We build CNC wood routers, and their rack drives run on 400 W servo motors. We need an inline planetary reducer to fit between each motor and its pinion.

1. Ratio exactly 8:1. The motor gives 1.27 N·m at 3,000 rpm, and briefly three times that torque or 5,000 rpm.
2. Output torque: 8.6 N·m continuous, 30 N·m peak.
3. Output shaft load: 588 N sideways at the middle of its exposed length and 294 N along it toward the motor. Each bearing needs a calculated L10 life of 20,000 h at an average output speed of 100 rpm.
4. Backlash at the output: 0.3 degrees at most.
5. Motor side: 60 mm square flange, 50 h7 pilot up to 3 mm high, M4 bolts on a 70 mm circle, plain 14 h6 shaft 30 mm long.
6. Machine side: our bracket has a 28.5 mm bore and M4 clearance holes on a 37.5 mm circle. Pinions have a 14 mm bore, a 5 mm keyway to DIN 6885 and an M4 end screw. The shaft stands 25 to 26 mm beyond the bracket face.
7. Room: at most 65 mm from motor face to bracket face. The first 35 mm behind the bracket must fit a 50 mm round opening; the rest stays within the motor's square.
8. Mass: 0.6 kg at most, since the gantry carries it.
9. Fine wood dust, any mounting position, no relubrication.
10. Our fitters mount the motor with hand tools, without opening the reducer.
11. 20,000 a year, at a works cost of no more than 45 euros.

The maker should be a gearbox firm that turns, mills, grinds, cuts gears and heat-treats, with outside sources for castings, forgings, pressings, mouldings, sintered parts, plating, printing and standard bearings.

## Design

**Eight to one inside a 50 mm opening**

With the ring held, the ratio is one plus ring teeth over sun teeth, so I need a ring with seven times the sun's teeth. A sun of 12 and a ring of 84 do it, and their sum, 96, divides by three, so three planets can sit evenly. A sun of 15 and a ring of 105 would give stronger sun teeth. At module 0.4, though, that ring's roots lie on about 43 mm, and with body screws outside them the body comes to some 53 mm. It has to pass 50. I stay with 12 and 84, and a 45 mm body.

The sun is then the tight spot. The plain set, with 36-tooth planets and no profile shift, leaves it a 3.8 mm core. At the peak the sun carries 30/8 = 3.75 N·m, and 16T/πd³ gives 348 MPa of shear. I use 35-tooth planets on a 9.7 mm orbit and shift the sun's profile by +0.6. The core grows to 4.28 mm and the shear falls to 244 MPa.

Helical teeth would run more quietly. They would also tilt the planets on their needles and need a twisted broach for the ring. With 45 euros to spend, I broach the ring straight.

The ring is itself the middle of the housing. A separate steel ring with a 2 mm wall, inside aluminium thick enough for the screws, would fill the 50 mm and add a piece. Tempered 42CrMo4 takes the teeth directly. The two end sections are aluminium: in steel they would add about a quarter of a kilogram and break the mass limit. At this volume the motor end, with its square flange and hollow inside, is die cast. The round cover is turned from bar.

**Carrying a side load that hangs outside**

The 588 N acts 18.95 mm in front of the front bearing's centre. Two bearings side by side in the cover, 8 mm apart, would put 588 × 26.95/8 = 1,980 N on the front one, which would last about 4,300 h. So I set the second bearing behind the planets, 23.3 mm from the first. The front one now carries 588 × 42.25/23.3 = 1,070 N. It is a sealed 16002, 32 mm outside, and only 0.75 mm of cover remains between its seat and the M4 mounting threads, so nothing larger goes in. The rear one is a 6804, which also takes the thrust.

The seats lie in different sections, and two 2.5 mm dowels through the ring line them up. The spigots have 0.02 and 0.04 mm of play and only lead the sections together. The dowels also back up the four M2.5 body screws. If they took the whole 30 N·m alone, each would carry 765 N, or about 70 MPa on its 4.5 mm in the cover.

**A carrier that opens**

Pins held at one end only would bend, and would leave no place for the rear bearing. I hold them at both ends. A one-piece carrier fails on the pins: on a 9.7 mm radius, 6 mm holes would cut the rear journal, whose radius is 10, or the front one, whose radius is 7.5. So the output shaft is one piece with the front cheek and three bridges, and the rear cheek is a separate plate with blind pin sockets. Three screws and three dowels join them. The pair is reamed together and stays together, and one dowel sits on the other side of its screw so that the plate fits only one way.

The shaft is forged. A 31 mm bar of its 47.2 mm length weighs 280 g, and most of that would become chips.

Each planet turns on a drawn-cup needle bearing, HK0609. At the peak it carries 30/(3 × 0.0097) = 1,030 N against a static rating of 2,600 N. The pins are 6.02 mm at the needles but step down to 4.2 mm in the cheeks, because the reamer for a 6 mm hole, coming from the front, would cut the 15 mm journal.

**Where the backlash comes from**

Each mesh has 0.03 mm of slack. The planet's centre moves by the mean of the two, 0.03 mm on 9.7 mm, which is about 11 arc-minutes. A pressed-in cup can measure 6.010 to 6.037 mm, so a plain 6 mm pin could add up to 13 more and break the 18 allowed. Grinding the pins in grades and matching each to its cup for 0.005 to 0.01 mm of play adds only 2 to 3.5. Sorting costs less than closer bearings.

**Gripping a plain motor shaft**

The input hub has four slit fingers, squeezed by a collar with one M4 screw. At 4.3 N·m the screw pulls 4.3/(0.2 × 0.004) = 5.4 kN. With friction of 0.1 that holds about 24 N·m, less what bending the collar costs, against 3.8 needed. A 3 mm key reaches the screw through a 6 mm hole in the side of the adapter. Left open, the hole would let dust reach the clamp and the input bearing's seal, so a push-in rubber plug closes it. The plug's 8 mm head lies in a recess, flush with the flange, and keeps it from slipping through to the turning clamp.

The sun is pressed into the hub by a short spline. One piece would have to be case-hardened at the teeth and masked at the fingers, which must spring. One sealed 6903 bearing carries the hub, the motor shaft steadies it, and the planets centre the sun's free end.

**Closing it for life**

The seals of the front and input bearings hold 2 g of grease, which saves two separate lip seals and their length. Anaerobic sealant closes both faces of the ring.

The hub, with sun and bearing, goes into the adapter first and is held by a circlip. Then come a shim that sets the end play, the finished carrier, the ring, the dowels, the cover and the screws. The collar goes on from the motor side, and the plug goes into the side of the adapter. The key is started in the mouth of its slot, and the fitter taps it home when the pinion goes on. With its sealed joints and matched pins, the reducer is replaced whole.

**Against the brief**

- Ratio: met, exactly 8.
- Continuous torque: to be tested. The motor's 10.2 N·m must lose no more than 15%. At that limit the housing sheds 60 W, so its temperature needs testing too. Air alone can't carry that off; the heat path into the bracket must be worked out first.
- Peak torque and input speed: to be tested. I estimate 1,810 MPa on the sun's flanks at 30 N·m, and about 2,390 once its twist is counted, which is at their static limit. The peak is for short bursts only, and leaves no margin for unevenly loaded planets: before release their shares must be calculated, and the sun's lead relief deepened to suit.
- Shaft loads: to be tested for fatigue. I estimate 300 MPa at the journal's relief, against a limit of about 430.
- Bearing life at 100 rpm: met by calculation for all but the input bearing. The front bearing reaches (5,850/1,070)³ million turns, or 27,000 h, the rear, at 0.56 × 478 + 1.5 × 294 = 709 N and a rating of 4,000 N, about 30,000 h, and each planet's needles over 70,000 h. The input bearing carries almost nothing while the planets share the load evenly. At 800 rpm it can take 466 N for 20,000 h; what uneven planets and the motor shaft put on it is still to be determined. At a steady 375 rpm under full side load the front one lasts only 7,300 h.
- Backlash: 13 to 14.5 arc-minutes calculated against 18; to be tested on each unit.
- Motor and bracket interfaces: sizes met, pinion seat open. The register is 50.02 mm wide and 4 deep, the hub takes the 14 mm shaft, the front pilot is 28.49 mm, and the M4 threads lie on 70 and 37.5 mm. The shaft stands 25.5 mm beyond the bracket face but has no shoulder outside, so the pinion needs a spacing sleeve, at most 17.5 mm across to stay clear of the bearing's seal. The sleeve isn't in the model yet and must be added.
- Room: met, with 57 mm between faces against 65 and 45.2 mm across the label against 50; the square flange starts 43 mm behind the bracket.
- Mass: about 0.45 kg estimated against 0.6; to be weighed.
- Dust and lubrication: to be tested, with the shaft up, down and level. The plug keeps dust from the clamp and the input bearing's seal only while it is in, so the fitter must push it back after tightening the clamp, and the dust test must be run with the plug in.
- Motor fitting: met, with a 3 mm hex key for the clamp and one for the motor's bolts, which is the same key if they are socket screws. A small screwdriver lifts the plug out first.
- Cost: not costed; quotes for 20,000 a year must show whether it keeps to 45 euros. The cast adapter, forged shaft, straight broached ring, sealed bearings and sorted pins serve it; the plug and its recess add a little.

design.py (build123d, millimetres) builds the pieces and their assembly, and ends with product, the parts list, where each made piece names the folder of its shop programs. Its other words: bodies: what moves as one, the first standing still; joins: how the copies of a body hold; joints: a tree, each at 0 in the pose drawn; flexible: thin and springy; couples: gears, screws, belts and cables; order: each copy with the way it comes from, and how far; show: about six seconds of the product at work; planet: wheels on a carrier; part_of: the larger machine; yearly: how many are made in a year; spec: the ratings, loads, sizes and flows of such a product; tolerances: datums, sizes and fits that matter, by piece.

FILE: design.py
"""Inline 8:1 planetary reducer for a 400 W servo motor, standing on its motor face."""
from math import acos, cos, degrees, pi, radians, sin, tan

from build123d import *


# Fits and edges
SEAT_FIT = 0.01  # m5 journals and H7 housings lie this far over size
REAR_PILOT_PLAY, FRONT_PILOT_PLAY = 0.02, 0.04  # come off the spigots, which lead the sections onto their dowels
SLEEVE_PLAY = 0.03  # of the open collar on the hub
PRESS = 0.02  # interference of pins, spline and key
LIGHT_PRESS = 0.01  # interference of dowels and drawn cups
SLIP = 0.02  # play of the motor's pilot
EDGE = 0.2
LEAD_IN = 0.3
RELIEF_WIDTH, RELIEF_DEPTH = 1.1, 0.2  # run-out of the grinding wheel
RUNNING_GAP = 0.5  # between faces that turn past each other
SHOULDER_HEIGHT = 0.3  # keeps the carrier's cheeks off the outer rings
REAM_STOCK, REAM_SHORT = 0.1, 0.5  # a reamed hole is drilled so much smaller and deeper
PAIR_STOCK = 0.2  # left in the holes that are reamed through shaft and carrier plate together
DOWEL_POSITION, SEAT_POSITION = 0.015, 0.025  # true position of the dowel sockets and main bearing seats in adapter and cover
DRILL_POINT = 118
PITCH = {2.5: 0.45, 4: 0.7}  # ISO 261 coarse threads
SCREW_HEAD = {2.5: (4.5, 2), 4: (7, 3)}  # ISO 4762: head diameter, key size

# Ball bearings to ISO 15: bore, outside, width
# The rated side load puts 1,070 N on the front one (C 5.85 kN): 27,000 h at a mean 100 rpm of the output, 7,300 h at a steady 375
FRONT_BORE, FRONT_OUTSIDE, FRONT_WIDTH = FRONT_BEARING = 15, 32, 8  # 16002, sealed; the largest that fits between the mounting threads
REAR_BORE, REAR_OUTSIDE, REAR_WIDTH = REAR_BEARING = 20, 32, 7  # 6804
INPUT_BORE, INPUT_OUTSIDE, INPUT_WIDTH = INPUT_BEARING = 17, 30, 7  # 6903, sealed
SEAL_LAND, SEAL_THICK, SEAL_SUNK = 1.3, 0.5, 0.1

# The sun's flanks bear 1,060 MPa at the motor's rated torque and 1,810 at the peak. It overhangs from the hub, which the motor's shaft steadies, so that the planets centre it.
MODULE, PRESSURE_ANGLE = 0.4, 20
SUN_TEETH, RING_TEETH, PLANETS = 12, 84, 3
PLANET_TEETH = (RING_TEETH - SUN_TEETH) // 2 - 1  # one tooth short, which leaves room for a stouter sun
RATIO = 1 + RING_TEETH / SUN_TEETH
PLANET_ORBIT = 9.7  # the sun's mesh works at 24.4 degrees and the ring's at 18.3
SUN_SHIFT, PLANET_SHIFT, RING_SHIFT = 0.6, 0.23, -0.01  # they close both meshes on this orbit
SUN_TIP_D, PLANET_TIP_D, RING_TIP_D = 6, 14.9, 32.9  # topped to stay 0.1 off the mating roots
THINNING = 0.015  # off each tooth; with the needles' play, under 15 arc-minutes at the output, held by sorting the planets
LEAD_RELIEF = 0.001  # the sun's teeth thin by this much a mm toward the hub, which makes up for its wind-up
PLANET_ANGLES = [360 * k / PLANETS for k in range(PLANETS)]
DEDENDUM = 1.25
SUN_ROOT_D = MODULE * (SUN_TEETH + 2 * (SUN_SHIFT - DEDENDUM))
PLANET_ROOT_D = MODULE * (PLANET_TEETH + 2 * (PLANET_SHIFT - DEDENDUM))
RING_FLANK_D = 2 * (PLANET_ORBIT + (DEDENDUM - 1) * MODULE) + PLANET_TIP_D  # the flanks run on past the planets' tips
RING_ROOT_RADIUS = 0.2
PLANET_WIDTH, PLANET_FLOAT = 9.5, 0.1
# ISO 3245 drawn cup HK0609 (C 2.85 kN, C0 2.6 kN), which brings its own outer raceway: 20,000 h each at the motor's rated torque and speed
CUP_BORE, CUP_D, CUP_WIDTH = 6, 10, 9
RACE_OVER = 0.02  # a pressed-in cup is wider than its nominal bore; the pins come in grades about this size, and each is matched to its cup for 0.005 to 0.01 of play
PIN_D = CUP_BORE + RACE_OVER
CUP_WALL, NEEDLE_D, NEEDLE_LENGTH, NEEDLES = 0.5, 1.5, 6, 9
PLANET_BORE = CUP_D - LIGHT_PRESS
PLANET_BORE_BAND = [-0.006, 0.003]  # comes to N6 on the cup's size
STUB_D, STUB_LENGTH = 4.2, 2.2  # both ends of a planet pin; their reamer reaches down the whole shaft and clears its journal
RACE_LENGTH = PLANET_WIDTH + PLANET_FLOAT / 2
PIN_LENGTH = RACE_LENGTH + 2 * STUB_LENGTH
WASHER_D, WASHER_BORE, WASHER_THICK = 12, 4.4, 0.3  # captive on the stubs, behind the pin's shoulders

# Body
BODY_D = 45
ADAPTER_LENGTH, RING_LENGTH, COVER_LENGTH = 29, 14.5, 13.5
COVER_Z = ADAPTER_LENGTH + RING_LENGTH
FACE_Z = COVER_Z + COVER_LENGTH
BODY_SCREW, SCREW_CIRCLE, HOLES = 2.5, 39.2, 4
BODY_SCREW_LENGTH, SCREW_HOLE, SCREW_THREAD_DEPTH = 30, 2.7, 6.5  # class 12.9 at 1.1 N m, with thread locker
# ISO 2338 m6 dowels, tight in the reamed ring and pressed into cover and adapter; without any friction they bear the peak torque at 70 MPa in the cover
DOWEL_D, DOWEL_LENGTH, DOWEL_ANGLE, DOWELS = 2.5, 24, 22.5, 2
DOWEL_SOCKET_D = DOWEL_D - LIGHT_PRESS
ADAPTER_SOCKET_DEPTH, COVER_SOCKET_DEPTH = 3, 5
REAR_SPIGOT_D, REAR_SPIGOT_LENGTH = 34.8, 5  # long enough to hold the adapter by while its register is bored
RING_RECESS = 6.5  # takes the rear spigot and ends at the teeth
FRONT_SPIGOT_D, FRONT_SPIGOT_LENGTH = 43.4, 2  # outside the screws, so that the sealed face surrounds each hole
SEAM_GAP = 0.15  # the cover's rim stays off the ring's shoulder
RING_TOP = RING_LENGTH + FRONT_SPIGOT_LENGTH
LABEL_WIDTH, LABEL_HEIGHT, LABEL_CORNER, LABEL_THICK, LABEL_Z = 28.5, 14.5, 1.5, 0.1, 36

# Motor adapter
FLANGE_SIDE, FLANGE_THICK, FLANGE_CORNER = 60, 14, 5.8
CORNER_RADIUS, RIM_RADIUS, NECK_RADIUS, DRAFT = 2.5, 1.2, 2.5, 1
ACCESS_D, ACCESS_X, ACCESS_Z = 6, -7.5, 7.7
PLUG_LENGTH, PLUG_HEAD_D, PLUG_HEAD_THICK = 4, 8, 1  # keeps dust out of the access hole
PLUG_RECESS_D, PLUG_SEAT = 9, 28.7  # sinks the head into the flange and leaves room for a blade to lift it
CORNER_ANGLE = 45
REGISTER_D, REGISTER_DEPTH = 50, 4  # servo flange 60: pilot 50 h7, 4 x M4 on 70, shaft 14 x 30
MOTOR_THREAD, MOTOR_CIRCLE, MOTOR_THREAD_DEPTH = 4, 70, 8
MOTOR_SHAFT_D, MOTOR_SHAFT_LENGTH = 14, 30
HUB_BORE_D = MOTOR_SHAFT_D + 0.025  # F7, so that the motor's h6 shaft still slides in where the input bearing squeezes the hub
ROOM_D, ROOM_EAVES, ROOM_TOP_D, ROOM_HEIGHT, ROOM_RADIUS = 46, 9.5, 34, 13.3, 2  # round the clamp
CORE_CIRCLE, CORE_WIDTH, CORE_ARC, CORE_DEPTH, CORE_RADIUS, CORE_DRAFT = 58.4, 3.6, 32, 10, 1, 3  # corner pockets
LIP_D, INPUT_BEARING_Z = 27, 14.5
CLIP_THICK, GROOVE_WIDTH = 1.2, 1.3
BORE_GROOVE_D, BORE_CLIP_WIDTH, BORE_CLIP_LUG, BORE_CLIP_EYE = 31.4, 3, 4.8, 2  # DIN 472 30 x 1.2
HUB_GROOVE_D, HUB_CLIP_WIDTH, HUB_CLIP_GAP = 16.2, 1.75, 3  # snap ring SW 17
GROOVE_Z = INPUT_BEARING_Z + INPUT_WIDTH
ADAPTER_TOP = ADAPTER_LENGTH + REAR_SPIGOT_LENGTH
CARRIER_Z = 25
SHIM_D, SHIM_BORE, SHIM_THICK = 31.7, 29.6, 0.46  # under the rear bearing; picked from 0.3 to 0.76 to set the carrier's end play
SHIM_Z = CARRIER_Z - SHIM_THICK

# Carrier plate, the rear cheek, measured from the end of its skirt
CARRIER_D, PLATE_THICK, PLATE_BORE, SKIRT_BORE, REAR_SHOULDER_D = 31, 3, 10, 17, 22
SKIRT_DEPTH, STUB_SOCKET_DEPTH = 8, 2  # the sockets vent into the skirt
CARRIER_SCREW, CARRIER_SCREW_LENGTH, CARRIER_SCREW_CIRCLE = 2.5, 12, 24.6  # class 12.9 at 1.1 N m, with thread locker
CARRIER_DOWEL_D, CARRIER_DOWEL_LENGTH, CARRIER_DOWEL_CIRCLE = 2, 6, 27  # ISO 2338, one a bridge, with retaining compound
CARRIER_DOWEL_ASIDE, CARRIER_DOWEL_SIDES = 14, (-1, -1, 1)  # degrees from the screws; the odd one lets the plate on only as it was reamed
CARRIER_SOCKET_D, CARRIER_SOCKET_DEPTH = CARRIER_DOWEL_D, 3.2  # reamed to size, which the m6 dowel exceeds
REAR_CHEEK = REAR_WIDTH + SHOULDER_HEIGHT
PLATE_TOP = REAR_CHEEK + PLATE_THICK

# Output shaft with the front cheek and three bridges, measured from the bridges' ends
SHAFT_D, SHAFT_PROUD = 14 - SEAT_FIT / 2, 25.5  # h6
END_THREAD, END_COUNTERSINK = 4, 4.7
END_THREAD_DEPTH = 10
KEY_SIZE = 5
KEY_LENGTH, KEY_RADIUS = 18, 0.4
KEYWAY_WIDTH, KEYWAY_DEPTH, KEYWAY_LENGTH = KEY_SIZE - PRESS, 3, 21  # DIN 6885, P9
KEY_OUT, KEY_UP = 1.3, 7.7
CHEEK_THICK, FRONT_SHOULDER_D = 2, 19
WINDOW_WIDTH, BRIDGE_BORE, SUN_ROOM_D = 15.8, 14, 8
BRIDGE_RADIUS, RELIEF_RADIUS = 0.8, 0.5  # round the roots of the bridges and of the journal, which the side load bends at every turn
COUNTERBORE_D, COUNTERBORE_DEPTH = 4.8, 3.1
SHAFT_Z = CARRIER_Z + PLATE_TOP
WINDOW_HEIGHT = PLANET_WIDTH + PLANET_FLOAT + 2 * WASHER_THICK
FRONT_CHEEK = WINDOW_HEIGHT + CHEEK_THICK
FRONT_SHOULDER = FRONT_CHEEK + SHOULDER_HEIGHT
SHAFT_ROOT = FRONT_SHOULDER + FRONT_WIDTH + RUNNING_GAP
SHAFT_LENGTH = FACE_Z + SHAFT_PROUD - SHAFT_Z
PLANET_Z = SHAFT_Z + (WINDOW_HEIGHT - PLANET_WIDTH) / 2
PIN_Z = SHAFT_Z + WINDOW_HEIGHT - WASHER_THICK - RACE_LENGTH - STUB_LENGTH
FRONT_BEARING_Z = SHAFT_Z + FRONT_SHOULDER

# Output cover, measured from the end of its rim
PILOT_D, PILOT_HEIGHT = 28.5 - SEAT_FIT, 2  # h7
PILOT_BLEND = 0.2
OPENING_D, OPENING_DEPTH = 20, 3
MOUNT_CIRCLE = 37.5
MOUNT_THREAD = 4
MOUNT_THREAD_DEPTH = 7.5
POCKET_WIDTH, POCKET_DEPTH, POCKET_COUNTERSINK = 5.6, 3.1, 6
SEAL_RELIEF_D = 25
COVER_TOP = COVER_LENGTH + PILOT_HEIGHT
COVER_SHOULDER = FRONT_BEARING_Z + FRONT_WIDTH - COVER_Z

# Input hub, measured from its mouth, with its collar and sun
HUB_Z, HUB_LENGTH, HUB_FLOOR = 3.5, 31.7, 1.5
SHAFT_END_ROOM = 1  # beyond a motor shaft of nominal length
SLEEVE_D, HUB_FLANGE_D, HUB_WAIST_D, NOSE_D, HUB_LAND = 16, 20, 16.2, 9, 1.8
NOSE_CHAMFER = 1.2  # clears the thrust washers and eases the grip where the sun leaves the hub
SLIT_WIDTH, SLIT_LENGTH, SLIT_ANGLES = 1, 10, (0, 90)  # two saw cuts leave four fingers
SLEEVE_NECK = 2.5  # the collar stays off the fingers' roots
BEAD_D, BEAD_RAMP, BEAD_CREST, BEAD_FOOT = 16.1, 0.5, 0.7, 0.9  # the fingers spring through the collar, and their bead keeps it on when it is slack
COLLAR_D, COLLAR_WIDTH, COLLAR_MOUTH = 30, 9, 1  # the wide chamfer takes the bead, so the collar seats one way up only
COLLAR_SLIT = 1.6  # closes by 0.7 at most on the motor shaft, with every fit at its loosest
BALANCE_FLAT, BALANCE_ANGLE = 1.8, 10  # a flat on the collar offsets slit and screw hole
CLAMP_SCREW, CLAMP_SCREW_LENGTH, CLAMP_HOLE, CLAMP_COUNTERBORE = 4, 12, 4.3, 7.4  # class 12.9 at 4.3 N m, with a locking patch
CLAMP_OFFSET, CLAMP_SEAT = 11, 5
CLAMP_ANGLE = 8  # turned so far, the clamp screw points through the access hole
SPLINE_D, SPLINE_BORE = 5.4, 4.5  # the sun's own teeth, topped; retaining compound fills the roots and keeps grease from the motor
SUN_WIDTH = 10.2
HUB_SHOULDER = INPUT_BEARING_Z - HUB_Z
HUB_GROOVE = GROOVE_Z - HUB_Z
HUB_WAIST = HUB_GROOVE + GROOVE_WIDTH + HUB_LAND
HUB_DEPTH = MOTOR_SHAFT_LENGTH + SHAFT_END_ROOM - HUB_Z
SPLINE_LENGTH = HUB_LENGTH - HUB_DEPTH
SUN_Z = HUB_Z + HUB_DEPTH
SUN_LENGTH = SPLINE_LENGTH + SUN_WIDTH

# Turned outlines, from the motor end forward: diameter, height and, where there is one, the corner's chamfer
ADAPTER_SPIGOT = [(REAR_SPIGOT_D - REAR_PILOT_PLAY, ADAPTER_LENGTH), (REAR_SPIGOT_D - REAR_PILOT_PLAY, ADAPTER_TOP, LEAD_IN)]
ADAPTER_REGISTER = [(REGISTER_D + SLIP, 0, LEAD_IN), (REGISTER_D + SLIP, REGISTER_DEPTH)]
ADAPTER_BORE = [
    (LIP_D, ROOM_HEIGHT - 1), (LIP_D, INPUT_BEARING_Z),
    (INPUT_OUTSIDE + SEAT_FIT, INPUT_BEARING_Z), (INPUT_OUTSIDE + SEAT_FIT, SHIM_Z, LEAD_IN),
    (REAR_OUTSIDE + SEAT_FIT, SHIM_Z), (REAR_OUTSIDE + SEAT_FIT, ADAPTER_TOP, LEAD_IN)]
RING_OUTSIDE = [
    (BODY_D, 0, EDGE / 2), (BODY_D, RING_LENGTH - SEAM_GAP),
    (FRONT_SPIGOT_D - FRONT_PILOT_PLAY, RING_LENGTH - SEAM_GAP), (FRONT_SPIGOT_D - FRONT_PILOT_PLAY, RING_TOP, EDGE)]
RING_INSIDE = [
    (REAR_SPIGOT_D, 0, LEAD_IN), (REAR_SPIGOT_D, RING_RECESS),
    (RING_TIP_D, RING_RECESS, LEAD_IN), (RING_TIP_D, RING_TOP, LEAD_IN)]
COVER_OUTSIDE = [(BODY_D, 0, EDGE / 2), (BODY_D, COVER_LENGTH, EDGE), (PILOT_D, COVER_LENGTH), (PILOT_D, COVER_TOP, LEAD_IN)]
COVER_INSIDE = [
    (FRONT_SPIGOT_D, 0, LEAD_IN), (FRONT_SPIGOT_D, FRONT_SPIGOT_LENGTH),
    (FRONT_OUTSIDE + SEAT_FIT, FRONT_SPIGOT_LENGTH, LEAD_IN), (FRONT_OUTSIDE + SEAT_FIT, COVER_SHOULDER),
    (SEAL_RELIEF_D, COVER_SHOULDER), (SEAL_RELIEF_D, COVER_TOP - OPENING_DEPTH),
    (OPENING_D, COVER_TOP - OPENING_DEPTH), (OPENING_D, COVER_TOP, EDGE / 2)]
PLATE_OUTSIDE = [
    (REAR_BORE + SEAT_FIT, 0, LEAD_IN), (REAR_BORE + SEAT_FIT, REAR_WIDTH),
    (REAR_SHOULDER_D, REAR_WIDTH), (REAR_SHOULDER_D, REAR_CHEEK), (CARRIER_D, REAR_CHEEK, EDGE), (CARRIER_D, PLATE_TOP, EDGE)]
PLATE_INSIDE = [(SKIRT_BORE, 0, LEAD_IN), (SKIRT_BORE, SKIRT_DEPTH), (PLATE_BORE, SKIRT_DEPTH, LEAD_IN), (PLATE_BORE, PLATE_TOP)]
SHAFT_BRIDGES = [(CARRIER_D, 0, EDGE)]
SHAFT_FRONT = [
    (CARRIER_D, FRONT_CHEEK, LEAD_IN), (FRONT_SHOULDER_D, FRONT_CHEEK), (FRONT_SHOULDER_D, FRONT_SHOULDER),
    (FRONT_BORE + SEAT_FIT, FRONT_SHOULDER, LEAD_IN), (FRONT_BORE + SEAT_FIT, FRONT_SHOULDER + FRONT_WIDTH - LEAD_IN),
    (SHAFT_D, SHAFT_ROOT), (SHAFT_D, SHAFT_LENGTH, LEAD_IN)]
SHAFT_INSIDE = [
    (BRIDGE_BORE, 0), (BRIDGE_BORE, WINDOW_HEIGHT), (SUN_ROOM_D, WINDOW_HEIGHT), (SUN_ROOM_D, WINDOW_HEIGHT + RUNNING_GAP),
    (0, WINDOW_HEIGHT + RUNNING_GAP), (0, SHAFT_LENGTH)]
PIN_OUTSIDE = [
    (STUB_D, 0, LEAD_IN), (STUB_D, STUB_LENGTH), (PIN_D, STUB_LENGTH, LEAD_IN),
    (PIN_D, PIN_LENGTH - STUB_LENGTH, LEAD_IN), (STUB_D, PIN_LENGTH - STUB_LENGTH), (STUB_D, PIN_LENGTH, LEAD_IN)]
HUB_REAR = [
    (SLEEVE_D - EDGE, 0), (BEAD_D, BEAD_RAMP), (BEAD_D, BEAD_CREST), (SLEEVE_D - SLEEVE_PLAY, BEAD_FOOT),
    (SLEEVE_D - SLEEVE_PLAY, COLLAR_WIDTH), (HUB_FLANGE_D, COLLAR_WIDTH, EDGE)]
HUB_FRONT = [
    (HUB_FLANGE_D, HUB_SHOULDER, EDGE), (INPUT_BORE + SEAT_FIT, HUB_SHOULDER), (INPUT_BORE + SEAT_FIT, HUB_WAIST - LEAD_IN),
    (HUB_WAIST_D, HUB_WAIST + LEAD_IN), (HUB_WAIST_D, HUB_DEPTH + HUB_FLOOR, LEAD_IN),
    (NOSE_D, HUB_DEPTH + HUB_FLOOR), (NOSE_D, HUB_LENGTH, NOSE_CHAMFER)]
HUB_BORE = [(HUB_BORE_D, 0, LEAD_IN), (HUB_BORE_D, HUB_DEPTH)]
HUB_NOSE_BORE = [(SPLINE_BORE, HUB_DEPTH), (SPLINE_BORE, HUB_LENGTH, LEAD_IN)]
SUN_OUTSIDE = [(SPLINE_D + PRESS, 0, LEAD_IN), (SPLINE_D + PRESS, SPLINE_LENGTH), (SUN_TIP_D, SPLINE_LENGTH), (SUN_TIP_D, SUN_LENGTH, LEAD_IN)]
PLANET_OUTSIDE = [(PLANET_TIP_D, 0, LEAD_IN), (PLANET_TIP_D, PLANET_WIDTH, LEAD_IN)]
PLANET_INSIDE = [(PLANET_BORE, 0, LEAD_IN), (PLANET_BORE, PLANET_WIDTH, LEAD_IN)]
COLLAR_OUTSIDE = [(COLLAR_D, 0, LEAD_IN), (COLLAR_D, COLLAR_WIDTH, LEAD_IN)]
COLLAR_INSIDE = [(SLEEVE_D, 0, COLLAR_MOUTH), (SLEEVE_D, COLLAR_WIDTH, LEAD_IN)]

ON_BASE = (Align.CENTER, Align.CENTER, Align.MIN)


def polar(radius, angle):
    return radius * cos(radians(angle)), radius * sin(radians(angle))


def hole_circle(diameter, count, start=0):
    return [polar(diameter / 2, start + 360 * k / count) for k in range(count)]


SCREW_PLACES = hole_circle(SCREW_CIRCLE, HOLES)
DOWEL_PLACES = hole_circle(SCREW_CIRCLE, DOWELS, DOWEL_ANGLE)
MOUNT_PLACES = hole_circle(MOUNT_CIRCLE, HOLES, CORNER_ANGLE)
MOTOR_PLACES = hole_circle(MOTOR_CIRCLE, HOLES, CORNER_ANGLE)
PIN_PLACES = hole_circle(2 * PLANET_ORBIT, PLANETS)
CARRIER_SCREW_PLACES = hole_circle(CARRIER_SCREW_CIRCLE, PLANETS, 180 / PLANETS)
CARRIER_DOWEL_PLACES = [polar(CARRIER_DOWEL_CIRCLE / 2, angle + 180 / PLANETS + side * CARRIER_DOWEL_ASIDE)
                        for angle, side in zip(PLANET_ANGLES, CARRIER_DOWEL_SIDES)]


def chamfered(corners):
    """The (radius, height) points of a turned outline, with its chamfers cut."""
    at = [Vector(corner[0] / 2, corner[1]) for corner in corners]
    points = []
    for k, corner in enumerate(corners):
        beside = (at[k - 1], at[(k + 1) % len(at)])
        points += [at[k] + (other - at[k]).normalized() * corner[2] for other in beside] if len(corner) > 2 else [at[k]]
    return [(point.X, point.Y) for point in points]


def half_section(outside, inside=None):
    """The sketch that is revolved about Z: what lies between two turned outlines, or between one and the axis."""
    inside = inside or [(0, outside[0][1]), (0, outside[-1][1])]
    with BuildSketch(Plane.XZ) as section:
        with BuildLine():
            Polyline(chamfered(outside + inside[::-1]), close=True)
        make_face()
    return section.sketch


def point_length(diameter):
    return diameter / 2 / tan(radians(DRILL_POINT / 2))


def tap_drill(size, depth):
    """Diameter and full depth of the hole under a blind thread."""
    return size - PITCH[size], depth + 3 * PITCH[size]


def blind_hole(diameter, depth):
    """A drilled hole with its point, from z = 0 down."""
    with BuildPart() as hole:
        revolve(half_section([(diameter, -depth), (diameter, 0)], [(0, -depth - point_length(diameter)), (0, 0)]), Axis.Z)
    return hole.part


def tapped_hole(size, depth, countersink=None):
    """A countersunk blind thread over its tap drill, from z = 0 down."""
    mouth = countersink or size + EDGE
    with BuildPart() as hole:
        add(blind_hole(*tap_drill(size, depth)))
        revolve(half_section([(size, -depth), (size, (size - mouth) / 2), (mouth, 0)]), Axis.Z)
    return hole.part


def countersunk_bore(diameter, depth):
    """A plain bore with its mouth broken, from z = 0 down."""
    with BuildPart() as hole:
        revolve(half_section([(diameter, -depth), (diameter, -EDGE / 2), (diameter + EDGE, 0)]), Axis.Z)
    return hole.part


def dowel_socket(diameter, depth, stock=REAM_STOCK):
    """A blind reamed hole over its pilot, from z = 0 down."""
    with BuildPart() as hole:
        add(blind_hole(diameter - stock, depth + REAM_SHORT))
        add(countersunk_bore(diameter, depth))
    return hole.part


def tooth_flanks(teeth, shift, thinning, root_d, tip_d, turned=0, steps=5):
    """For each tooth, points up one involute flank and down the other. The first tooth points along X, less 'turned'."""
    pressure = radians(PRESSURE_ANGLE)
    base = MODULE * teeth / 2 * cos(pressure)
    at_base = (pi / 2 + 2 * shift * tan(pressure) - thinning / MODULE) / teeth + tan(pressure) - pressure
    flank = []
    for step in range(steps + 1):
        radius = (root_d + (tip_d - root_d) * step / steps) / 2
        roll = acos(min(base / radius, 1))
        flank.append((radius, degrees(at_base - tan(roll) + roll)))
    middles = [360 * k / teeth - turned for k in range(teeth)]
    return [([polar(r, middle - a) for r, a in flank], [polar(r, middle + a) for r, a in flank[::-1]]) for middle in middles]


def crown(up, down, radius=None):
    """The arc that joins two flanks at their outer ends: about the axis, or of the radius given."""
    return RadiusArc(up[-1], down[0], -(radius or Vector(up[-1]).length))


def toothed(flanks, curve=Spline, crown_radius=None):
    """The sketch of a toothed outline."""
    with BuildSketch() as outline:
        with BuildLine():
            for (up, down), (following, _) in zip(flanks, flanks[1:] + flanks[:1]):
                curve(up)
                add(crown(up, down, crown_radius))
                curve(down)
                RadiusArc(down[-1], following[0], -Vector(up[0]).length)
        make_face()
    return outline.sketch


PAST_BLANK = 0.1
SUN_FLANKS = {z: tooth_flanks(SUN_TEETH, SUN_SHIFT, THINNING + LEAD_RELIEF * (SUN_LENGTH - z), SUN_ROOT_D, SUN_TIP_D + PAST_BLANK) for z in (0, SUN_LENGTH)}
PLANET_FLANKS = tooth_flanks(PLANET_TEETH, PLANET_SHIFT, THINNING, PLANET_ROOT_D, PLANET_TIP_D + PAST_BLANK)
RING_GAPS = tooth_flanks(RING_TEETH, RING_SHIFT, -THINNING, RING_TIP_D - PAST_BLANK, RING_FLANK_D, steps=2)
SPLINE_GAPS = tooth_flanks(SUN_TEETH, SUN_SHIFT, THINNING + PRESS, SPLINE_BORE - PAST_BLANK, SPLINE_D, CLAMP_ANGLE)


def adapter_skin(under=0, over=0):
    """The adapter's cast faces: flange, neck, clamp room and corner pockets. 'under' and 'over' lengthen it at its faced ends."""
    lean, core_lean = tan(radians(DRAFT)), tan(radians(CORE_DRAFT))
    with BuildPart() as pocket:
        with BuildSketch(Plane.XY.offset(-1)):
            SlotArc(Edge.make_circle(CORE_CIRCLE / 2, start_angle=-CORE_ARC / 2, end_angle=CORE_ARC / 2), CORE_WIDTH + 2 * core_lean)
        extrude(amount=CORE_DEPTH + 1, taper=CORE_DRAFT)
        fillet(pocket.faces().sort_by(Axis.Z)[-1].edges(), CORE_RADIUS)
    with BuildPart() as skin:
        with BuildSketch(Plane.XY.offset(-under)) as flange:
            Rectangle(FLANGE_SIDE + 2 * under * lean, FLANGE_SIDE + 2 * under * lean)
            chamfer(flange.vertices(), FLANGE_CORNER)
        extrude(amount=FLANGE_THICK + under, taper=DRAFT)
        fillet(skin.edges().filter_by_position(Axis.Z, 1, FLANGE_THICK - 1), CORNER_RADIUS)
        fillet(skin.faces().sort_by(Axis.Z)[-1].edges(), RIM_RADIUS)
        revolve(half_section([(BODY_D + 2 * (ADAPTER_LENGTH - FLANGE_THICK) * lean, FLANGE_THICK), (BODY_D - 2 * over * lean, ADAPTER_LENGTH + over)]), Axis.Z)
        fillet(skin.faces().filter_by(Plane.XY).sort_by(Axis.Z)[1].inner_wires()[0].edges(), NECK_RADIUS)
        with BuildSketch(Plane.XZ) as room:
            Polygon((0, -under), (ROOM_D / 2 + (ROOM_EAVES + under) * core_lean, -under), (ROOM_D / 2, ROOM_EAVES),
                    (ROOM_TOP_D / 2, ROOM_HEIGHT), (0, ROOM_HEIGHT), align=None)
            fillet([corner for corner in room.vertices() if corner.X > 1 and corner.Y > 1], ROOM_RADIUS)
        revolve(axis=Axis.Z, mode=Mode.SUBTRACT)
        with PolarLocations(0, HOLES, CORNER_ANGLE):
            add(pocket.part, mode=Mode.SUBTRACT)
    return skin.part


def groove(floor_d, open_d, start, width):
    """The half section of a ring groove."""
    small, large = sorted((floor_d, open_d))
    return half_section([(large, start), (large, start + width)], [(small, start), (small, start + width)])


def make_motor_adapter():
    with BuildPart() as adapter:
        add(adapter_skin())
        chamfer(adapter.faces().sort_by(Axis.Z)[0].outer_wire().edges(), LEAD_IN)
        revolve(half_section(ADAPTER_SPIGOT), Axis.Z)
        # Bearing seats, circlip groove and the motor's register
        revolve(half_section(ADAPTER_BORE + [(BODY_D, ADAPTER_TOP), (BODY_D, ADAPTER_TOP + 1)]), Axis.Z, mode=Mode.SUBTRACT)
        revolve(groove(BORE_GROOVE_D, LIP_D, GROOVE_Z, GROOVE_WIDTH), Axis.Z, mode=Mode.SUBTRACT)
        revolve(half_section([(FLANGE_SIDE, -1), (FLANGE_SIDE, 0)] + ADAPTER_REGISTER), Axis.Z, mode=Mode.SUBTRACT)
        with Locations(Plane.XY.offset(ADAPTER_LENGTH)):
            with Locations(SCREW_PLACES):
                add(tapped_hole(BODY_SCREW, SCREW_THREAD_DEPTH), mode=Mode.SUBTRACT)
            with Locations(DOWEL_PLACES):
                add(dowel_socket(DOWEL_SOCKET_D, ADAPTER_SOCKET_DEPTH), mode=Mode.SUBTRACT)
        with Locations(MOTOR_PLACES):
            add(tapped_hole(MOTOR_THREAD, MOTOR_THREAD_DEPTH), rotation=(180, 0, 0), mode=Mode.SUBTRACT)
        # Access to the clamp screw, with a recess for the plug's head
        for diameter, start in ((ACCESS_D, 0), (PLUG_RECESS_D, PLUG_SEAT)):
            with BuildSketch(Plane.XZ.offset(start)):
                with Locations((ACCESS_X, ACCESS_Z)):
                    Circle(diameter / 2)
            extrude(amount=FLANGE_SIDE, mode=Mode.SUBTRACT)
    return adapter.part


def make_ring_gear():
    with BuildPart() as ring:
        revolve(half_section(RING_OUTSIDE, RING_INSIDE), Axis.Z)
        with Locations(SCREW_PLACES):
            Hole(SCREW_HOLE / 2)
        with Locations(DOWEL_PLACES):
            Hole(DOWEL_D / 2)
        extrude(toothed(RING_GAPS, ThreePointArc, RING_ROOT_RADIUS), amount=RING_TOP, mode=Mode.SUBTRACT)
    return ring.part


def make_output_cover():
    with BuildPart() as cover:
        revolve(half_section(COVER_OUTSIDE, COVER_INSIDE), Axis.Z)
        fillet(cover.faces().filter_by(Plane.XY).sort_by(Axis.Z)[-2].inner_wires()[0].edges(), PILOT_BLEND)
        # Screw pockets, open to the rim
        with BuildSketch(Plane.XY.offset(COVER_LENGTH)):
            with PolarLocations(SCREW_CIRCLE / 2 + POCKET_WIDTH / 2, HOLES):
                SlotCenterToCenter(POCKET_WIDTH, POCKET_WIDTH)
        extrude(amount=-POCKET_DEPTH, mode=Mode.SUBTRACT)
        with Locations([(x, y, COVER_LENGTH) for x, y in SCREW_PLACES]):
            CounterSinkHole(SCREW_HOLE / 2, POCKET_COUNTERSINK / 2, counter_sink_angle=90)
        with Locations([(x, y, COVER_LENGTH) for x, y in MOUNT_PLACES]):
            add(tapped_hole(MOUNT_THREAD, MOUNT_THREAD_DEPTH), mode=Mode.SUBTRACT)
        with Locations([(x, y, FRONT_SPIGOT_LENGTH) for x, y in DOWEL_PLACES]):
            add(dowel_socket(DOWEL_SOCKET_D, COVER_SOCKET_DEPTH), rotation=(180, 0, 0), mode=Mode.SUBTRACT)
    return cover.part


def make_output_shaft():
    with BuildPart() as window:
        with BuildSketch():
            SlotCenterToCenter(WINDOW_WIDTH, WINDOW_WIDTH)
        extrude(amount=WINDOW_HEIGHT)
        fillet(window.faces().sort_by(Axis.Z)[-1].edges(), BRIDGE_RADIUS)
    with BuildPart() as shaft:
        revolve(half_section(SHAFT_BRIDGES + SHAFT_FRONT, SHAFT_INSIDE), Axis.Z)
        fillet(shaft.faces().filter_by(Plane.XY).sort_by(Axis.Z)[1].outer_wire().edges(), BRIDGE_RADIUS)
        # The journal's grinding relief, fully rounded
        with BuildSketch(Plane.XZ):
            with Locations((FRONT_BORE / 2 - RELIEF_DEPTH, FRONT_SHOULDER)):
                SlotOverall(CARRIER_D / 2, 2 * RELIEF_RADIUS, align=(Align.MIN, Align.MIN))
        revolve(axis=Axis.Z, mode=Mode.SUBTRACT)
        # A window for each planet, open to the rear; three bridges stay between them
        with PolarLocations(PLANET_ORBIT + WINDOW_WIDTH / 2, PLANETS):
            add(window.part, mode=Mode.SUBTRACT)
        with Locations([(x, y, WINDOW_HEIGHT) for x, y in PIN_PLACES]):
            add(countersunk_bore(STUB_D - PRESS, FRONT_SHOULDER + RELIEF_RADIUS - WINDOW_HEIGHT), rotation=(180, 0, 0), mode=Mode.SUBTRACT)
        # The carrier plate's screws and dowels
        with Locations([(x, y, FRONT_CHEEK) for x, y in CARRIER_SCREW_PLACES]):
            CounterBoreHole(SCREW_HOLE / 2, COUNTERBORE_D / 2, COUNTERBORE_DEPTH)
        with Locations(CARRIER_DOWEL_PLACES):
            add(dowel_socket(CARRIER_SOCKET_D, CARRIER_SOCKET_DEPTH, PAIR_STOCK), rotation=(180, 0, 0), mode=Mode.SUBTRACT)
        # Keyway, open at the tip, and the thread for an end screw
        with BuildSketch(Plane.YZ.offset(SHAFT_D / 2 - KEYWAY_DEPTH)):
            with Locations((0, SHAFT_LENGTH)):
                SlotOverall(2 * KEYWAY_LENGTH, KEYWAY_WIDTH, rotation=90)
        extrude(amount=KEY_SIZE, mode=Mode.SUBTRACT)
        with Locations((0, 0, SHAFT_LENGTH)):
            add(tapped_hole(END_THREAD, END_THREAD_DEPTH, END_COUNTERSINK), mode=Mode.SUBTRACT)
    return shaft.part


def make_carrier_plate():
    with BuildPart() as plate:
        revolve(half_section(PLATE_OUTSIDE, PLATE_INSIDE), Axis.Z)
        revolve(groove(REAR_BORE - 2 * RELIEF_DEPTH, CARRIER_D, REAR_WIDTH - RELIEF_WIDTH, RELIEF_WIDTH), Axis.Z, mode=Mode.SUBTRACT)
        with Locations(Plane.XY.offset(PLATE_TOP)):
            # The pins' sockets are blind, and leave the journal whole
            with Locations(PIN_PLACES):
                Hole((STUB_D - PAIR_STOCK) / 2, STUB_SOCKET_DEPTH + REAM_SHORT)
                add(countersunk_bore(STUB_D - PRESS, STUB_SOCKET_DEPTH), mode=Mode.SUBTRACT)
            with Locations(CARRIER_SCREW_PLACES):
                add(countersunk_bore(CARRIER_SCREW, PLATE_THICK), mode=Mode.SUBTRACT)
            with Locations(CARRIER_DOWEL_PLACES):
                add(countersunk_bore(CARRIER_SOCKET_D, PLATE_THICK), mode=Mode.SUBTRACT)
    return plate.part


def make_planet_gear():
    with BuildPart() as planet:
        revolve(half_section(PLANET_OUTSIDE, PLANET_INSIDE), Axis.Z)
        extrude(toothed(PLANET_FLANKS), amount=PLANET_WIDTH, mode=Mode.INTERSECT)
    return planet.part


def make_sun_gear():
    with BuildPart() as sun:
        revolve(half_section(SUN_OUTSIDE), Axis.Z)
        loft([Plane.XY.offset(z) * toothed(flanks) for z, flanks in SUN_FLANKS.items()], ruled=True, mode=Mode.INTERSECT)
    return sun.part


def make_planet_pin():
    with BuildPart() as pin:
        revolve(half_section(PIN_OUTSIDE), Axis.Z)
    return pin.part


def make_input_hub():
    with BuildPart() as hub:
        revolve(half_section(HUB_REAR + HUB_FRONT, HUB_BORE + HUB_NOSE_BORE), Axis.Z)
        revolve(groove(INPUT_BORE - 2 * RELIEF_DEPTH, COLLAR_D, HUB_SHOULDER, RELIEF_WIDTH), Axis.Z, mode=Mode.SUBTRACT)
        revolve(groove(HUB_GROOVE_D, COLLAR_D, HUB_GROOVE, GROOVE_WIDTH), Axis.Z, mode=Mode.SUBTRACT)
        extrude(toothed(SPLINE_GAPS), amount=HUB_LENGTH, mode=Mode.SUBTRACT)
        # The clamping fingers
        revolve(groove(SLEEVE_D - 2 * RELIEF_DEPTH, COLLAR_D, COLLAR_WIDTH - SLEEVE_NECK, SLEEVE_NECK), Axis.Z, mode=Mode.SUBTRACT)
        for angle in SLIT_ANGLES:
            Box(COLLAR_D, SLIT_WIDTH, SLIT_LENGTH, rotation=(0, 0, angle), align=ON_BASE, mode=Mode.SUBTRACT)
    return hub.part


def make_clamp_collar():
    with BuildPart() as collar:
        revolve(half_section(COLLAR_OUTSIDE, COLLAR_INSIDE), Axis.Z)
        # The tangential screw: thread behind the slit, clearance and counterbore before it
        for diameter, start, way in ((CLAMP_SCREW, 0, -1), (CLAMP_HOLE, 0, 1), (CLAMP_COUNTERBORE, CLAMP_SEAT, 1)):
            with BuildSketch(Plane.XZ.offset(start)):
                with Locations((-CLAMP_OFFSET, COLLAR_WIDTH / 2)):
                    Circle(diameter / 2)
            extrude(amount=way * COLLAR_D, mode=Mode.SUBTRACT)
        Box(COLLAR_D, COLLAR_SLIT, COLLAR_WIDTH, align=(Align.MAX, Align.CENTER, Align.MIN), mode=Mode.SUBTRACT)
        with PolarLocations(COLLAR_D / 2, 1, BALANCE_ANGLE):
            Box(2 * BALANCE_FLAT, COLLAR_D, COLLAR_WIDTH, align=ON_BASE, mode=Mode.SUBTRACT)
    return collar.part


def flat_ring(outside, bore, thick):
    with BuildPart() as ring:
        with BuildSketch():
            Circle(outside / 2)
            Circle(bore / 2, mode=Mode.SUBTRACT)
        extrude(amount=thick)
    return ring.part


def make_thrust_washer():
    return flat_ring(WASHER_D, WASHER_BORE, WASHER_THICK)


def make_shim():
    return flat_ring(SHIM_D, SHIM_BORE, SHIM_THICK)


def make_key():
    with BuildPart() as key:
        with BuildSketch():
            RectangleRounded(KEY_SIZE, KEY_SIZE, KEY_RADIUS)
        extrude(amount=KEY_LENGTH)
        chamfer(key.faces().filter_by(Plane.XY).edges(), EDGE / 2)
    return key.part


def make_label():
    half_angle = LABEL_WIDTH / (BODY_D + LABEL_THICK)
    with BuildPart() as label:
        add(flat_ring(BODY_D + 2 * LABEL_THICK, BODY_D, LABEL_HEIGHT))
        with BuildSketch(Plane.XZ):
            RectangleRounded((BODY_D + LABEL_THICK) * sin(half_angle), LABEL_HEIGHT, LABEL_CORNER, align=(Align.CENTER, Align.MIN))
        extrude(amount=BODY_D, mode=Mode.INTERSECT)
    return label.part


# Bought parts

def make_bearing_ring(bearing, outer, sealed=False):
    """One ring of a ball bearing; balls and cage are drawn with the outer one"""
    bore, outside, width = bearing
    split, corner = bore + 0.32 * (outside - bore), min(LEAD_IN, outside / 70)
    with BuildPart() as ring:
        if outer:
            revolve(half_section([(outside, 0, corner), (outside, width, corner)], [(split + EDGE, 0), (split + EDGE, width)]), Axis.Z)
        else:
            revolve(half_section([(split, 0), (split, width)], [(bore, 0, corner), (bore, width, corner)]), Axis.Z)
        if sealed:
            with Locations((0, 0, 0), (0, 0, width - SEAL_THICK - SEAL_SUNK)):
                add(flat_ring(outside - 2 * SEAL_LAND, bore + 2 * SEAL_LAND, SEAL_THICK + SEAL_SUNK), mode=Mode.SUBTRACT)
    return ring.part


def make_bearing_seal(bearing):
    bore, outside, _ = bearing
    return flat_ring(outside - 2 * SEAL_LAND, bore + 2 * SEAL_LAND, SEAL_THICK)


def make_needle_bearing():
    """The drawn cup with its lips, cage and needles, as one piece"""
    pitch_d = PIN_D + SEAT_FIT + NEEDLE_D
    with BuildPart() as bearing:
        revolve(half_section([(CUP_D, 0, LEAD_IN), (CUP_D, CUP_WIDTH, LEAD_IN)], [(PIN_D + CUP_WALL, 0), (PIN_D + CUP_WALL, CUP_WIDTH)]), Axis.Z)
        with Locations((0, 0, CUP_WIDTH / 2)), PolarLocations(pitch_d / 2, NEEDLES):
            Cylinder(NEEDLE_D / 2, NEEDLE_LENGTH)
    return bearing.part


def make_socket_screw(size, length):
    head, key = SCREW_HEAD[size]
    with BuildPart() as screw:
        revolve(half_section([(size, -length, 0.12 * size), (size, 0), (head, 0), (head, size, 0.1 * size)]), Axis.Z)
        with BuildSketch(Plane.XY.offset(size)):
            RegularPolygon(key / 2, 6, major_radius=False)
        extrude(amount=-0.55 * size, mode=Mode.SUBTRACT)
        with Locations((0, 0, size)):
            CounterSinkHole(0.45 * key, 0.6 * key, depth=0.2 * key, counter_sink_angle=120)
    return screw.part


def make_dowel(diameter, length):
    with BuildPart() as dowel:
        Cylinder(diameter / 2, length, align=ON_BASE)
        chamfer(dowel.edges().filter_by(GeomType.CIRCLE), EDGE)
    return dowel.part


def make_access_plug():
    """The rubber plug as it sits, squeezed by its hole"""
    with BuildPart() as plug:
        revolve(half_section([(ACCESS_D + PRESS, -PLUG_LENGTH, LEAD_IN), (ACCESS_D + PRESS, 0), (PLUG_HEAD_D, 0), (PLUG_HEAD_D, PLUG_HEAD_THICK, EDGE)]), Axis.Z)
    return plug.part


def make_bore_circlip():
    eyes = [polar((BORE_GROOVE_D - BORE_CLIP_LUG) / 2 - LEAD_IN, angle) for angle in (-18, 18)]
    with BuildPart() as clip:
        with BuildSketch():
            Circle(BORE_GROOVE_D / 2)
            with Locations((BORE_CLIP_WIDTH / 5, 0)):
                Circle(BORE_GROOVE_D / 2 - 0.8 * BORE_CLIP_WIDTH, mode=Mode.SUBTRACT)
            Polygon((0, 0), *[(2 * x, 2 * y) for x, y in eyes], align=None, mode=Mode.SUBTRACT)
            with Locations(eyes):
                Circle(BORE_CLIP_LUG / 2 - LEAD_IN)
                Circle(BORE_CLIP_EYE / 2, mode=Mode.SUBTRACT)
        extrude(amount=CLIP_THICK)
    return clip.part


def make_hub_snap_ring():
    with BuildPart() as clip:
        add(flat_ring(HUB_GROOVE_D + 2 * HUB_CLIP_WIDTH, HUB_GROOVE_D, CLIP_THICK))
        Box(HUB_GROOVE_D, HUB_CLIP_GAP, CLIP_THICK, align=(Align.MIN, Align.CENTER, Align.MIN), mode=Mode.SUBTRACT)
    return clip.part

KEY_AT = (SHAFT_D / 2 - KEYWAY_DEPTH + KEY_SIZE / 2 + KEY_OUT, 0, FACE_Z + SHAFT_PROUD - KEY_LENGTH + KEY_UP)

if __name__ == "__main__":
    planet, pin, needles, washer = make_planet_gear(), make_planet_pin(), make_needle_bearing(), make_thrust_washer()
    body_screw, dowel = make_socket_screw(BODY_SCREW, BODY_SCREW_LENGTH), make_dowel(DOWEL_D, DOWEL_LENGTH)
    carrier_screw, carrier_dowel = make_socket_screw(CARRIER_SCREW, CARRIER_SCREW_LENGTH), make_dowel(CARRIER_DOWEL_D, CARRIER_DOWEL_LENGTH)
    front_seal, input_seal = make_bearing_seal(FRONT_BEARING), make_bearing_seal(INPUT_BEARING)
    at_clamp = Location((0, 0, HUB_Z), (0, 0, CLAMP_ANGLE))
    in_collar = Location((-CLAMP_OFFSET, -CLAMP_SEAT, COLLAR_WIDTH / 2), (90, 0, 0))
    assembly = Compound(children=[
        Location((0, 0, 0)) * make_motor_adapter(),  # Motor adapter-1
        Location((0, 0, ADAPTER_LENGTH)) * make_ring_gear(),  # Ring gear-1
        Location((0, 0, COVER_Z)) * make_output_cover(),  # Output cover-1
        *[Location((x, y, FACE_Z - POCKET_DEPTH)) * body_screw for x, y in SCREW_PLACES],  # Body screw
        *[Location((x, y, ADAPTER_LENGTH - ADAPTER_SOCKET_DEPTH)) * dowel for x, y in DOWEL_PLACES],  # Dowel
        Location((0, 0, LABEL_Z)) * make_label(),  # Label-1
        Location((ACCESS_X, -PLUG_SEAT, ACCESS_Z), (90, 0, 0)) * make_access_plug(),  # Access plug-1
        Location((0, 0, SHAFT_Z)) * make_output_shaft(),  # Output shaft-1
        Location((0, 0, CARRIER_Z)) * make_carrier_plate(),  # Carrier plate-1
        *[Location((x, y, SHAFT_Z + FRONT_CHEEK - COUNTERBORE_DEPTH)) * carrier_screw for x, y in CARRIER_SCREW_PLACES],  # Carrier screw
        *[Location((x, y, SHAFT_Z + CARRIER_SOCKET_DEPTH - CARRIER_DOWEL_LENGTH)) * carrier_dowel for x, y in CARRIER_DOWEL_PLACES],  # Carrier dowel
        Location(KEY_AT) * make_key(),  # Key-1
        *[Location((*polar(PLANET_ORBIT, angle), PLANET_Z), (0, 0, angle)) * planet for angle in PLANET_ANGLES],  # Planet gear
        *[Location((x, y, PIN_Z)) * pin for x, y in PIN_PLACES],  # Planet pin
        *[Location((x, y, PLANET_Z + (PLANET_WIDTH - CUP_WIDTH) / 2)) * needles for x, y in PIN_PLACES],  # Needle bearing
        *[Location((x, y, SHAFT_Z + z)) * washer for x, y in PIN_PLACES for z in (0, WINDOW_HEIGHT - WASHER_THICK)],  # Thrust washer
        Location((0, 0, FRONT_BEARING_Z)) * make_bearing_ring(FRONT_BEARING, outer=False, sealed=True),  # Front bearing inner-1
        Location((0, 0, FRONT_BEARING_Z)) * make_bearing_ring(FRONT_BEARING, outer=True, sealed=True),  # Front bearing outer-1
        *[Location((0, 0, FRONT_BEARING_Z + z)) * front_seal for z in (SEAL_SUNK, FRONT_WIDTH - SEAL_SUNK - SEAL_THICK)],  # Front bearing seal
        Location((0, 0, CARRIER_Z)) * make_bearing_ring(REAR_BEARING, outer=False),  # Rear bearing inner-1
        Location((0, 0, CARRIER_Z)) * make_bearing_ring(REAR_BEARING, outer=True),  # Rear bearing outer-1
        Location((0, 0, SHIM_Z)) * make_shim(),  # Shim-1
        at_clamp * make_input_hub(),  # Input hub-1
        at_clamp * make_clamp_collar(),  # Clamp collar-1
        at_clamp * in_collar * make_socket_screw(CLAMP_SCREW, CLAMP_SCREW_LENGTH),  # Clamp screw-1
        Location((0, 0, SUN_Z)) * make_sun_gear(),  # Sun gear-1
        Location((0, 0, INPUT_BEARING_Z)) * make_bearing_ring(INPUT_BEARING, outer=False, sealed=True),  # Input bearing inner-1
        Location((0, 0, INPUT_BEARING_Z)) * make_bearing_ring(INPUT_BEARING, outer=True, sealed=True),  # Input bearing outer-1
        *[Location((0, 0, INPUT_BEARING_Z + z)) * input_seal for z in (SEAL_SUNK, INPUT_WIDTH - SEAL_SUNK - SEAL_THICK)],  # Input bearing seal
        Location((0, 0, GROOVE_Z), (0, 0, 90)) * make_bore_circlip(),  # Bore circlip-1
        Location((0, 0, GROOVE_Z), (0, 0, 90)) * make_hub_snap_ring(),  # Hub snap ring-1
    ])

UP, DOWN = [0, 0, 1], [0, 0, -1]
NUMBERS = range(1, PLANETS + 1)
MOTOR_TORQUE, PEAK_TORQUE = 1.27, 30  # N m: a 400 W servo's rating, and its threefold peak at the output
RATED_TORQUE = 9.7 * RATIO / 9
RADIAL_LOAD, THRUST_LOAD = 588, 294
SHAFT_MIDDLE = [0, 0, FACE_Z + (PILOT_HEIGHT + SHAFT_PROUD) / 2]
PLANET_SEAT = [PLANET_BORE / 2, 0, PLANET_WIDTH / 2]


def copies(name, count):
    return [f"{name}-{n + 1}" for n in range(count)]


def whole_bearing(name, sealed=False):
    return [f"{name} bearing inner-1", f"{name} bearing outer-1"] + copies(f"{name} bearing seal", 2 * sealed)


def dowel_holes(z):
    return [{"at": [x, y, z], "size": "H7", "position": DOWEL_POSITION} for x, y in DOWEL_PLACES]


def main_seat(outside, z):
    """JS6 on the seat as drawn comes to H6 on the bearing's size."""
    return {"at": [(outside + SEAT_FIT) / 2, 0, z], "size": "JS6", "position": SEAT_POSITION}


# The reducer is passive: motor, brake, encoder, cables and supply belong to the servo that is bolted to it.
# It holds 2 g of grease for life, a third of its free room; both faces of the ring take anaerobic sealant
product = {
    "name": "Inline 8:1 planetary reducer for a 400 W servo motor",
    "yearly": 20000,
    "pieces": {
        "Motor adapter": {"folder": "motor_adapter", "material": "aluminium A380", "finish": "#a6a9b6 matt cast aluminium"},
        "Ring gear": {"folder": "ring_gear", "material": "alloy steel 42CrMo4", "finish": "zinc steel"},
        "Output cover": {"folder": "output_cover", "material": "aluminium 6061-T6", "finish": "bright aluminium"},
        "Output shaft": {"folder": "output_shaft", "material": "alloy steel 42CrMo4", "finish": "steel"},
        "Carrier plate": {"folder": "carrier_plate", "material": "alloy steel 42CrMo4", "finish": "steel"},
        "Key": {"folder": "key", "material": "steel C45", "finish": "steel"},
        "Planet gear": {"folder": "planet_gear", "material": "case-hardening steel 16MnCr5", "finish": "steel"},
        "Planet pin": {"folder": "planet_pin", "material": "bearing steel 100Cr6", "finish": "steel"},
        "Thrust washer": {"folder": "thrust_washer", "material": "spring steel", "finish": "steel"},
        "Sun gear": {"folder": "sun_gear", "material": "case-hardening steel 16MnCr5", "finish": "steel"},
        "Input hub": {"folder": "input_hub", "material": "alloy steel 42CrMo4", "finish": "steel"},
        "Clamp collar": {"folder": "clamp_collar", "material": "alloy steel 42CrMo4", "finish": "blackened steel"},
        "Shim": {"folder": "shim", "material": "spring steel", "finish": "steel"},
        "Label": {"folder": "label", "material": "PET", "finish": "#d4d7e4 plastic"},
        "Body screw": {"bought": f"ISO4762 M{BODY_SCREW}x{BODY_SCREW_LENGTH}", "finish": "blackened steel"},
        "Clamp screw": {"bought": f"ISO4762 M{CLAMP_SCREW}x{CLAMP_SCREW_LENGTH}", "finish": "blackened steel"},
        "Dowel": {"bought": f"ISO2338 {DOWEL_D}x{DOWEL_LENGTH}"},
        "Carrier screw": {"bought": f"ISO4762 M{CARRIER_SCREW}x{CARRIER_SCREW_LENGTH}", "finish": "blackened steel"},
        "Carrier dowel": {"bought": f"ISO2338 {CARRIER_DOWEL_D}x{CARRIER_DOWEL_LENGTH}"},
        "Needle bearing": {"bought": "drawn cup needle roller bearing HK0609 6x10x9", "material": "bearing steel 100Cr6", "finish": "steel", "grams": 2.5},
        "Front bearing inner": {"bought": "sealed ball bearing 16002-2RS 15x32x8", "material": "bearing steel 100Cr6", "finish": "steel", "grams": 8},
        "Front bearing outer": {"bought": "sealed ball bearing 16002-2RS 15x32x8", "material": "bearing steel 100Cr6", "finish": "steel", "grams": 17},
        "Front bearing seal": {"bought": "sealed ball bearing 16002-2RS 15x32x8", "material": "rubber NBR", "finish": "black rubber", "grams": 0.4},
        "Rear bearing inner": {"bought": "BEARING 6804"},
        "Rear bearing outer": {"bought": "BEARING 6804"},
        "Input bearing inner": {"bought": "sealed ball bearing 6903-2RS 17x30x7", "material": "bearing steel 100Cr6", "finish": "steel", "grams": 5.5},
        "Input bearing outer": {"bought": "sealed ball bearing 6903-2RS 17x30x7", "material": "bearing steel 100Cr6", "finish": "steel", "grams": 12},
        "Input bearing seal": {"bought": "sealed ball bearing 6903-2RS 17x30x7", "material": "rubber NBR", "finish": "black rubber", "grams": 0.3},
        "Bore circlip": {"bought": "circlip DIN 472 30x1.2", "material": "spring steel", "finish": "blackened steel", "grams": 2, "flexible": True},
        "Hub snap ring": {"bought": "snap ring SW 17 (circlip without lugs)", "material": "spring steel", "finish": "blackened steel", "grams": 0.9, "flexible": True},
        "Access plug": {"bought": f"moulded push-in plug for a {ACCESS_D} mm hole, head {PLUG_HEAD_D}x{PLUG_HEAD_THICK}", "material": "rubber NBR", "finish": "black rubber", "grams": 0.2},
    },
    "bodies": {
        "housing": ["Motor adapter-1", "Ring gear-1", "Output cover-1"],
        "carrier": ["Output shaft-1", "Carrier plate-1", "Key-1", "Front bearing inner-1", "Rear bearing inner-1",
                    *copies("Carrier screw", PLANETS), *copies("Carrier dowel", PLANETS),
                    *copies("Planet pin", PLANETS), *copies("Thrust washer", 2 * PLANETS)],
        "input shaft": ["Input hub-1", "Sun gear-1", "Clamp collar-1", "Clamp screw-1", "Input bearing inner-1", "Hub snap ring-1"],
        **{f"planet {n}": [f"Planet gear-{n}", f"Needle bearing-{n}"] for n in NUMBERS},
    },
    "joins": [
        *[[name, cheek, "press"] for name in copies("Planet pin", PLANETS) + copies("Carrier dowel", PLANETS) for cheek in ("Output shaft-1", "Carrier plate-1")],
        *[[name, section, "press"] for name in copies("Dowel", DOWELS) for section in ("Motor adapter-1", "Ring gear-1", "Output cover-1")],
        *[[f"Needle bearing-{n}", f"Planet gear-{n}", "press"] for n in NUMBERS],
        ["Front bearing inner-1", "Output shaft-1", "press"],
        ["Rear bearing inner-1", "Carrier plate-1", "press"],
        # The key is tight only between the flanks of its slot; the fitter taps it home and the pinion's hub shuts it in
        ["Key-1", "Output shaft-1", "press"],
        ["Sun gear-1", "Input hub-1", "press"],
        ["Input bearing inner-1", "Input hub-1", "press"],
        ["Clamp collar-1", "Input hub-1", "clamp"],  # only nipped up until the motor shaft is in
        ["Access plug-1", "Motor adapter-1", "press"],  # the fitter lifts it out to reach the clamp screw
        ["Label-1", "Ring gear-1", "glue"],
        ["Label-1", "Output cover-1", "glue"],
    ],
    "joints": [
        {"name": "input", "type": "hinge", "on": "housing", "moves": "input shaft", "at": [0, 0, INPUT_BEARING_Z + INPUT_WIDTH / 2], "axis": UP},
        {"name": "output", "type": "hinge", "on": "housing", "moves": "carrier", "at": [0, 0, FRONT_BEARING_Z + FRONT_WIDTH / 2], "axis": UP},
        *[{"name": f"planet {n}", "type": "hinge", "on": "carrier", "moves": f"planet {n}", "at": [x, y, PLANET_Z + PLANET_WIDTH / 2], "axis": UP}
          for n, (x, y) in zip(NUMBERS, PIN_PLACES)],
    ],
    "couples": [
        {"follows": "output", "drive": "input", "ratio": 1 / RATIO, "between": ["Planet gear-1", "Sun gear-1"], "planet": True},
        *[{"follows": f"planet {n}", "drive": "output", "ratio": -RING_TEETH / PLANET_TEETH,
           "between": [f"Planet gear-{n}", "Ring gear-1"], "planet": True} for n in NUMBERS],
    ],
    "order": [
        {"group": "input", "steps": [
            {"put": ["Input hub-1"]},
            {"put": ["Sun gear-1"], "from": UP, "travel": 15},
            {"put": whole_bearing("Input", sealed=True), "from": UP, "travel": 40},
            {"put": ["Hub snap ring-1"], "from": UP, "travel": 35}]},
        *[{"group": f"planet {n}", "steps": [{"put": [f"Planet gear-{n}"]}, {"put": [f"Needle bearing-{n}"], "from": UP, "travel": 12}]} for n in NUMBERS],
        *[{"group": f"pin {n}", "steps": [{"put": [f"Planet pin-{n}"]}, {"put": [f"Thrust washer-{2 * n}"], "from": UP, "travel": 5}]} for n in NUMBERS],
        # Shaft and plate come as a numbered pair, parted and washed after reaming; each planet comes with the pin that is matched to its cup.
        # The shaft is pressed down on the standing pins, then turned over, so that planets, rear washers and plate drop onto them
        {"group": "carrier", "steps": [
            {"put": ["Output shaft-1"]},
            *[{"put": [f"@pin {n}"], "from": DOWN, "travel": 20} for n in NUMBERS],
            {"put": copies("Carrier dowel", PLANETS), "from": DOWN, "travel": 10},
            *[{"put": [name], "from": DOWN, "travel": 20} for n in NUMBERS for name in (f"@planet {n}", f"Thrust washer-{2 * n - 1}")],
            {"put": ["Carrier plate-1"], "from": DOWN, "travel": 10},
            {"put": copies("Carrier screw", PLANETS), "from": UP, "travel": 55},
            {"put": whole_bearing("Rear"), "from": DOWN, "travel": 15},
            {"put": whole_bearing("Front", sealed=True), "from": UP, "travel": 40}]},
        {"group": "clamp", "steps": [{"put": ["Clamp collar-1"]}, {"put": ["Clamp screw-1"], "from": [*polar(1, CLAMP_ANGLE - 90), 0], "travel": 25}]},
        {"put": ["Motor adapter-1"]},
        {"put": ["@input"], "from": UP, "travel": 35},
        {"put": ["Bore circlip-1"], "from": UP, "travel": 35},
        {"put": ["Shim-1"], "from": UP, "travel": 30},
        {"put": ["@carrier"], "from": UP, "travel": 30},
        {"put": ["Ring gear-1"], "from": UP, "travel": 60},
        {"put": copies("Dowel", DOWELS), "from": UP, "travel": 60},
        {"put": ["Output cover-1"], "from": UP, "travel": 45},
        {"put": copies("Body screw", HOLES), "from": UP, "travel": 40},
        {"put": ["@clamp"], "from": DOWN, "travel": 20},
        {"put": ["Access plug-1"], "from": [0, -1, 0], "travel": 15},
        {"put": ["Key-1"], "from": [1, 0, 0], "travel": 10},
        {"put": ["Label-1"], "from": [0, -1, 0], "travel": 15},
    ],
    "show": [
        {"move": {"input": 360 * RATIO}, "seconds": 4.5, "steady": True},
        {"move": {"input": 270 * RATIO}, "seconds": 1.5},
    ],
    "tolerances": {
        # The dowels keep the seats of the two main bearings in line
        "Motor adapter": {"features": [*dowel_holes(ADAPTER_LENGTH - ADAPTER_SOCKET_DEPTH / 2), main_seat(REAR_OUTSIDE, CARRIER_Z + REAR_WIDTH / 2)]},
        "Output cover": {"features": [*dowel_holes(FRONT_SPIGOT_LENGTH + COVER_SOCKET_DEPTH / 2), main_seat(FRONT_OUTSIDE, COVER_SHOULDER - FRONT_WIDTH / 2)]},
        "Planet gear": {"datums": [PLANET_SEAT, [WASHER_D / 2, 0, 0]], "features": [{"at": PLANET_SEAT, "size": PLANET_BORE_BAND}]},
        # JS7 on the bore as drawn comes to F7 on the motor shaft's size
        "Input hub": {"features": [{"at": [0, 0, HUB_SHOULDER + INPUT_WIDTH / 2], "d": HUB_BORE_D, "size": "JS7"}]},
        # The empty carrier is bolted together, and the holes for its dowels and pins are reamed through both pieces
        "together": [["Output shaft", "Carrier plate"]],
    },
    "part_of": "servo axis of a CNC router",
    "spec": {
        "grams": 450,
        "size": [FLANGE_SIDE, FLANGE_SIDE, FACE_Z + SHAFT_PROUD + KEY_UP],
        "mates": [["Motor adapter-1", f"PCD {MOTOR_CIRCLE}"], ["Output cover-1", f"PCD {MOUNT_CIRCLE}"], ["Output shaft-1", f"M{END_THREAD}"]],
        "work": [{"drive": "input", "by": "motor", "out": "output", "travel": 360 / RATIO, "newtons": 1000 * RATED_TORQUE, "rated": 1000 * MOTOR_TORQUE}],
        "loads": [
            {"on": "Output shaft-1", "newtons": RADIAL_LOAD, "way": [0, 1, 0], "at": SHAFT_MIDDLE},
            {"on": "Output shaft-1", "newtons": THRUST_LOAD, "way": DOWN, "at": [0, 0, FACE_Z + SHAFT_PROUD]},
            {"joint": "output", "newton_metres": PEAK_TORQUE},
        ],
    },
}
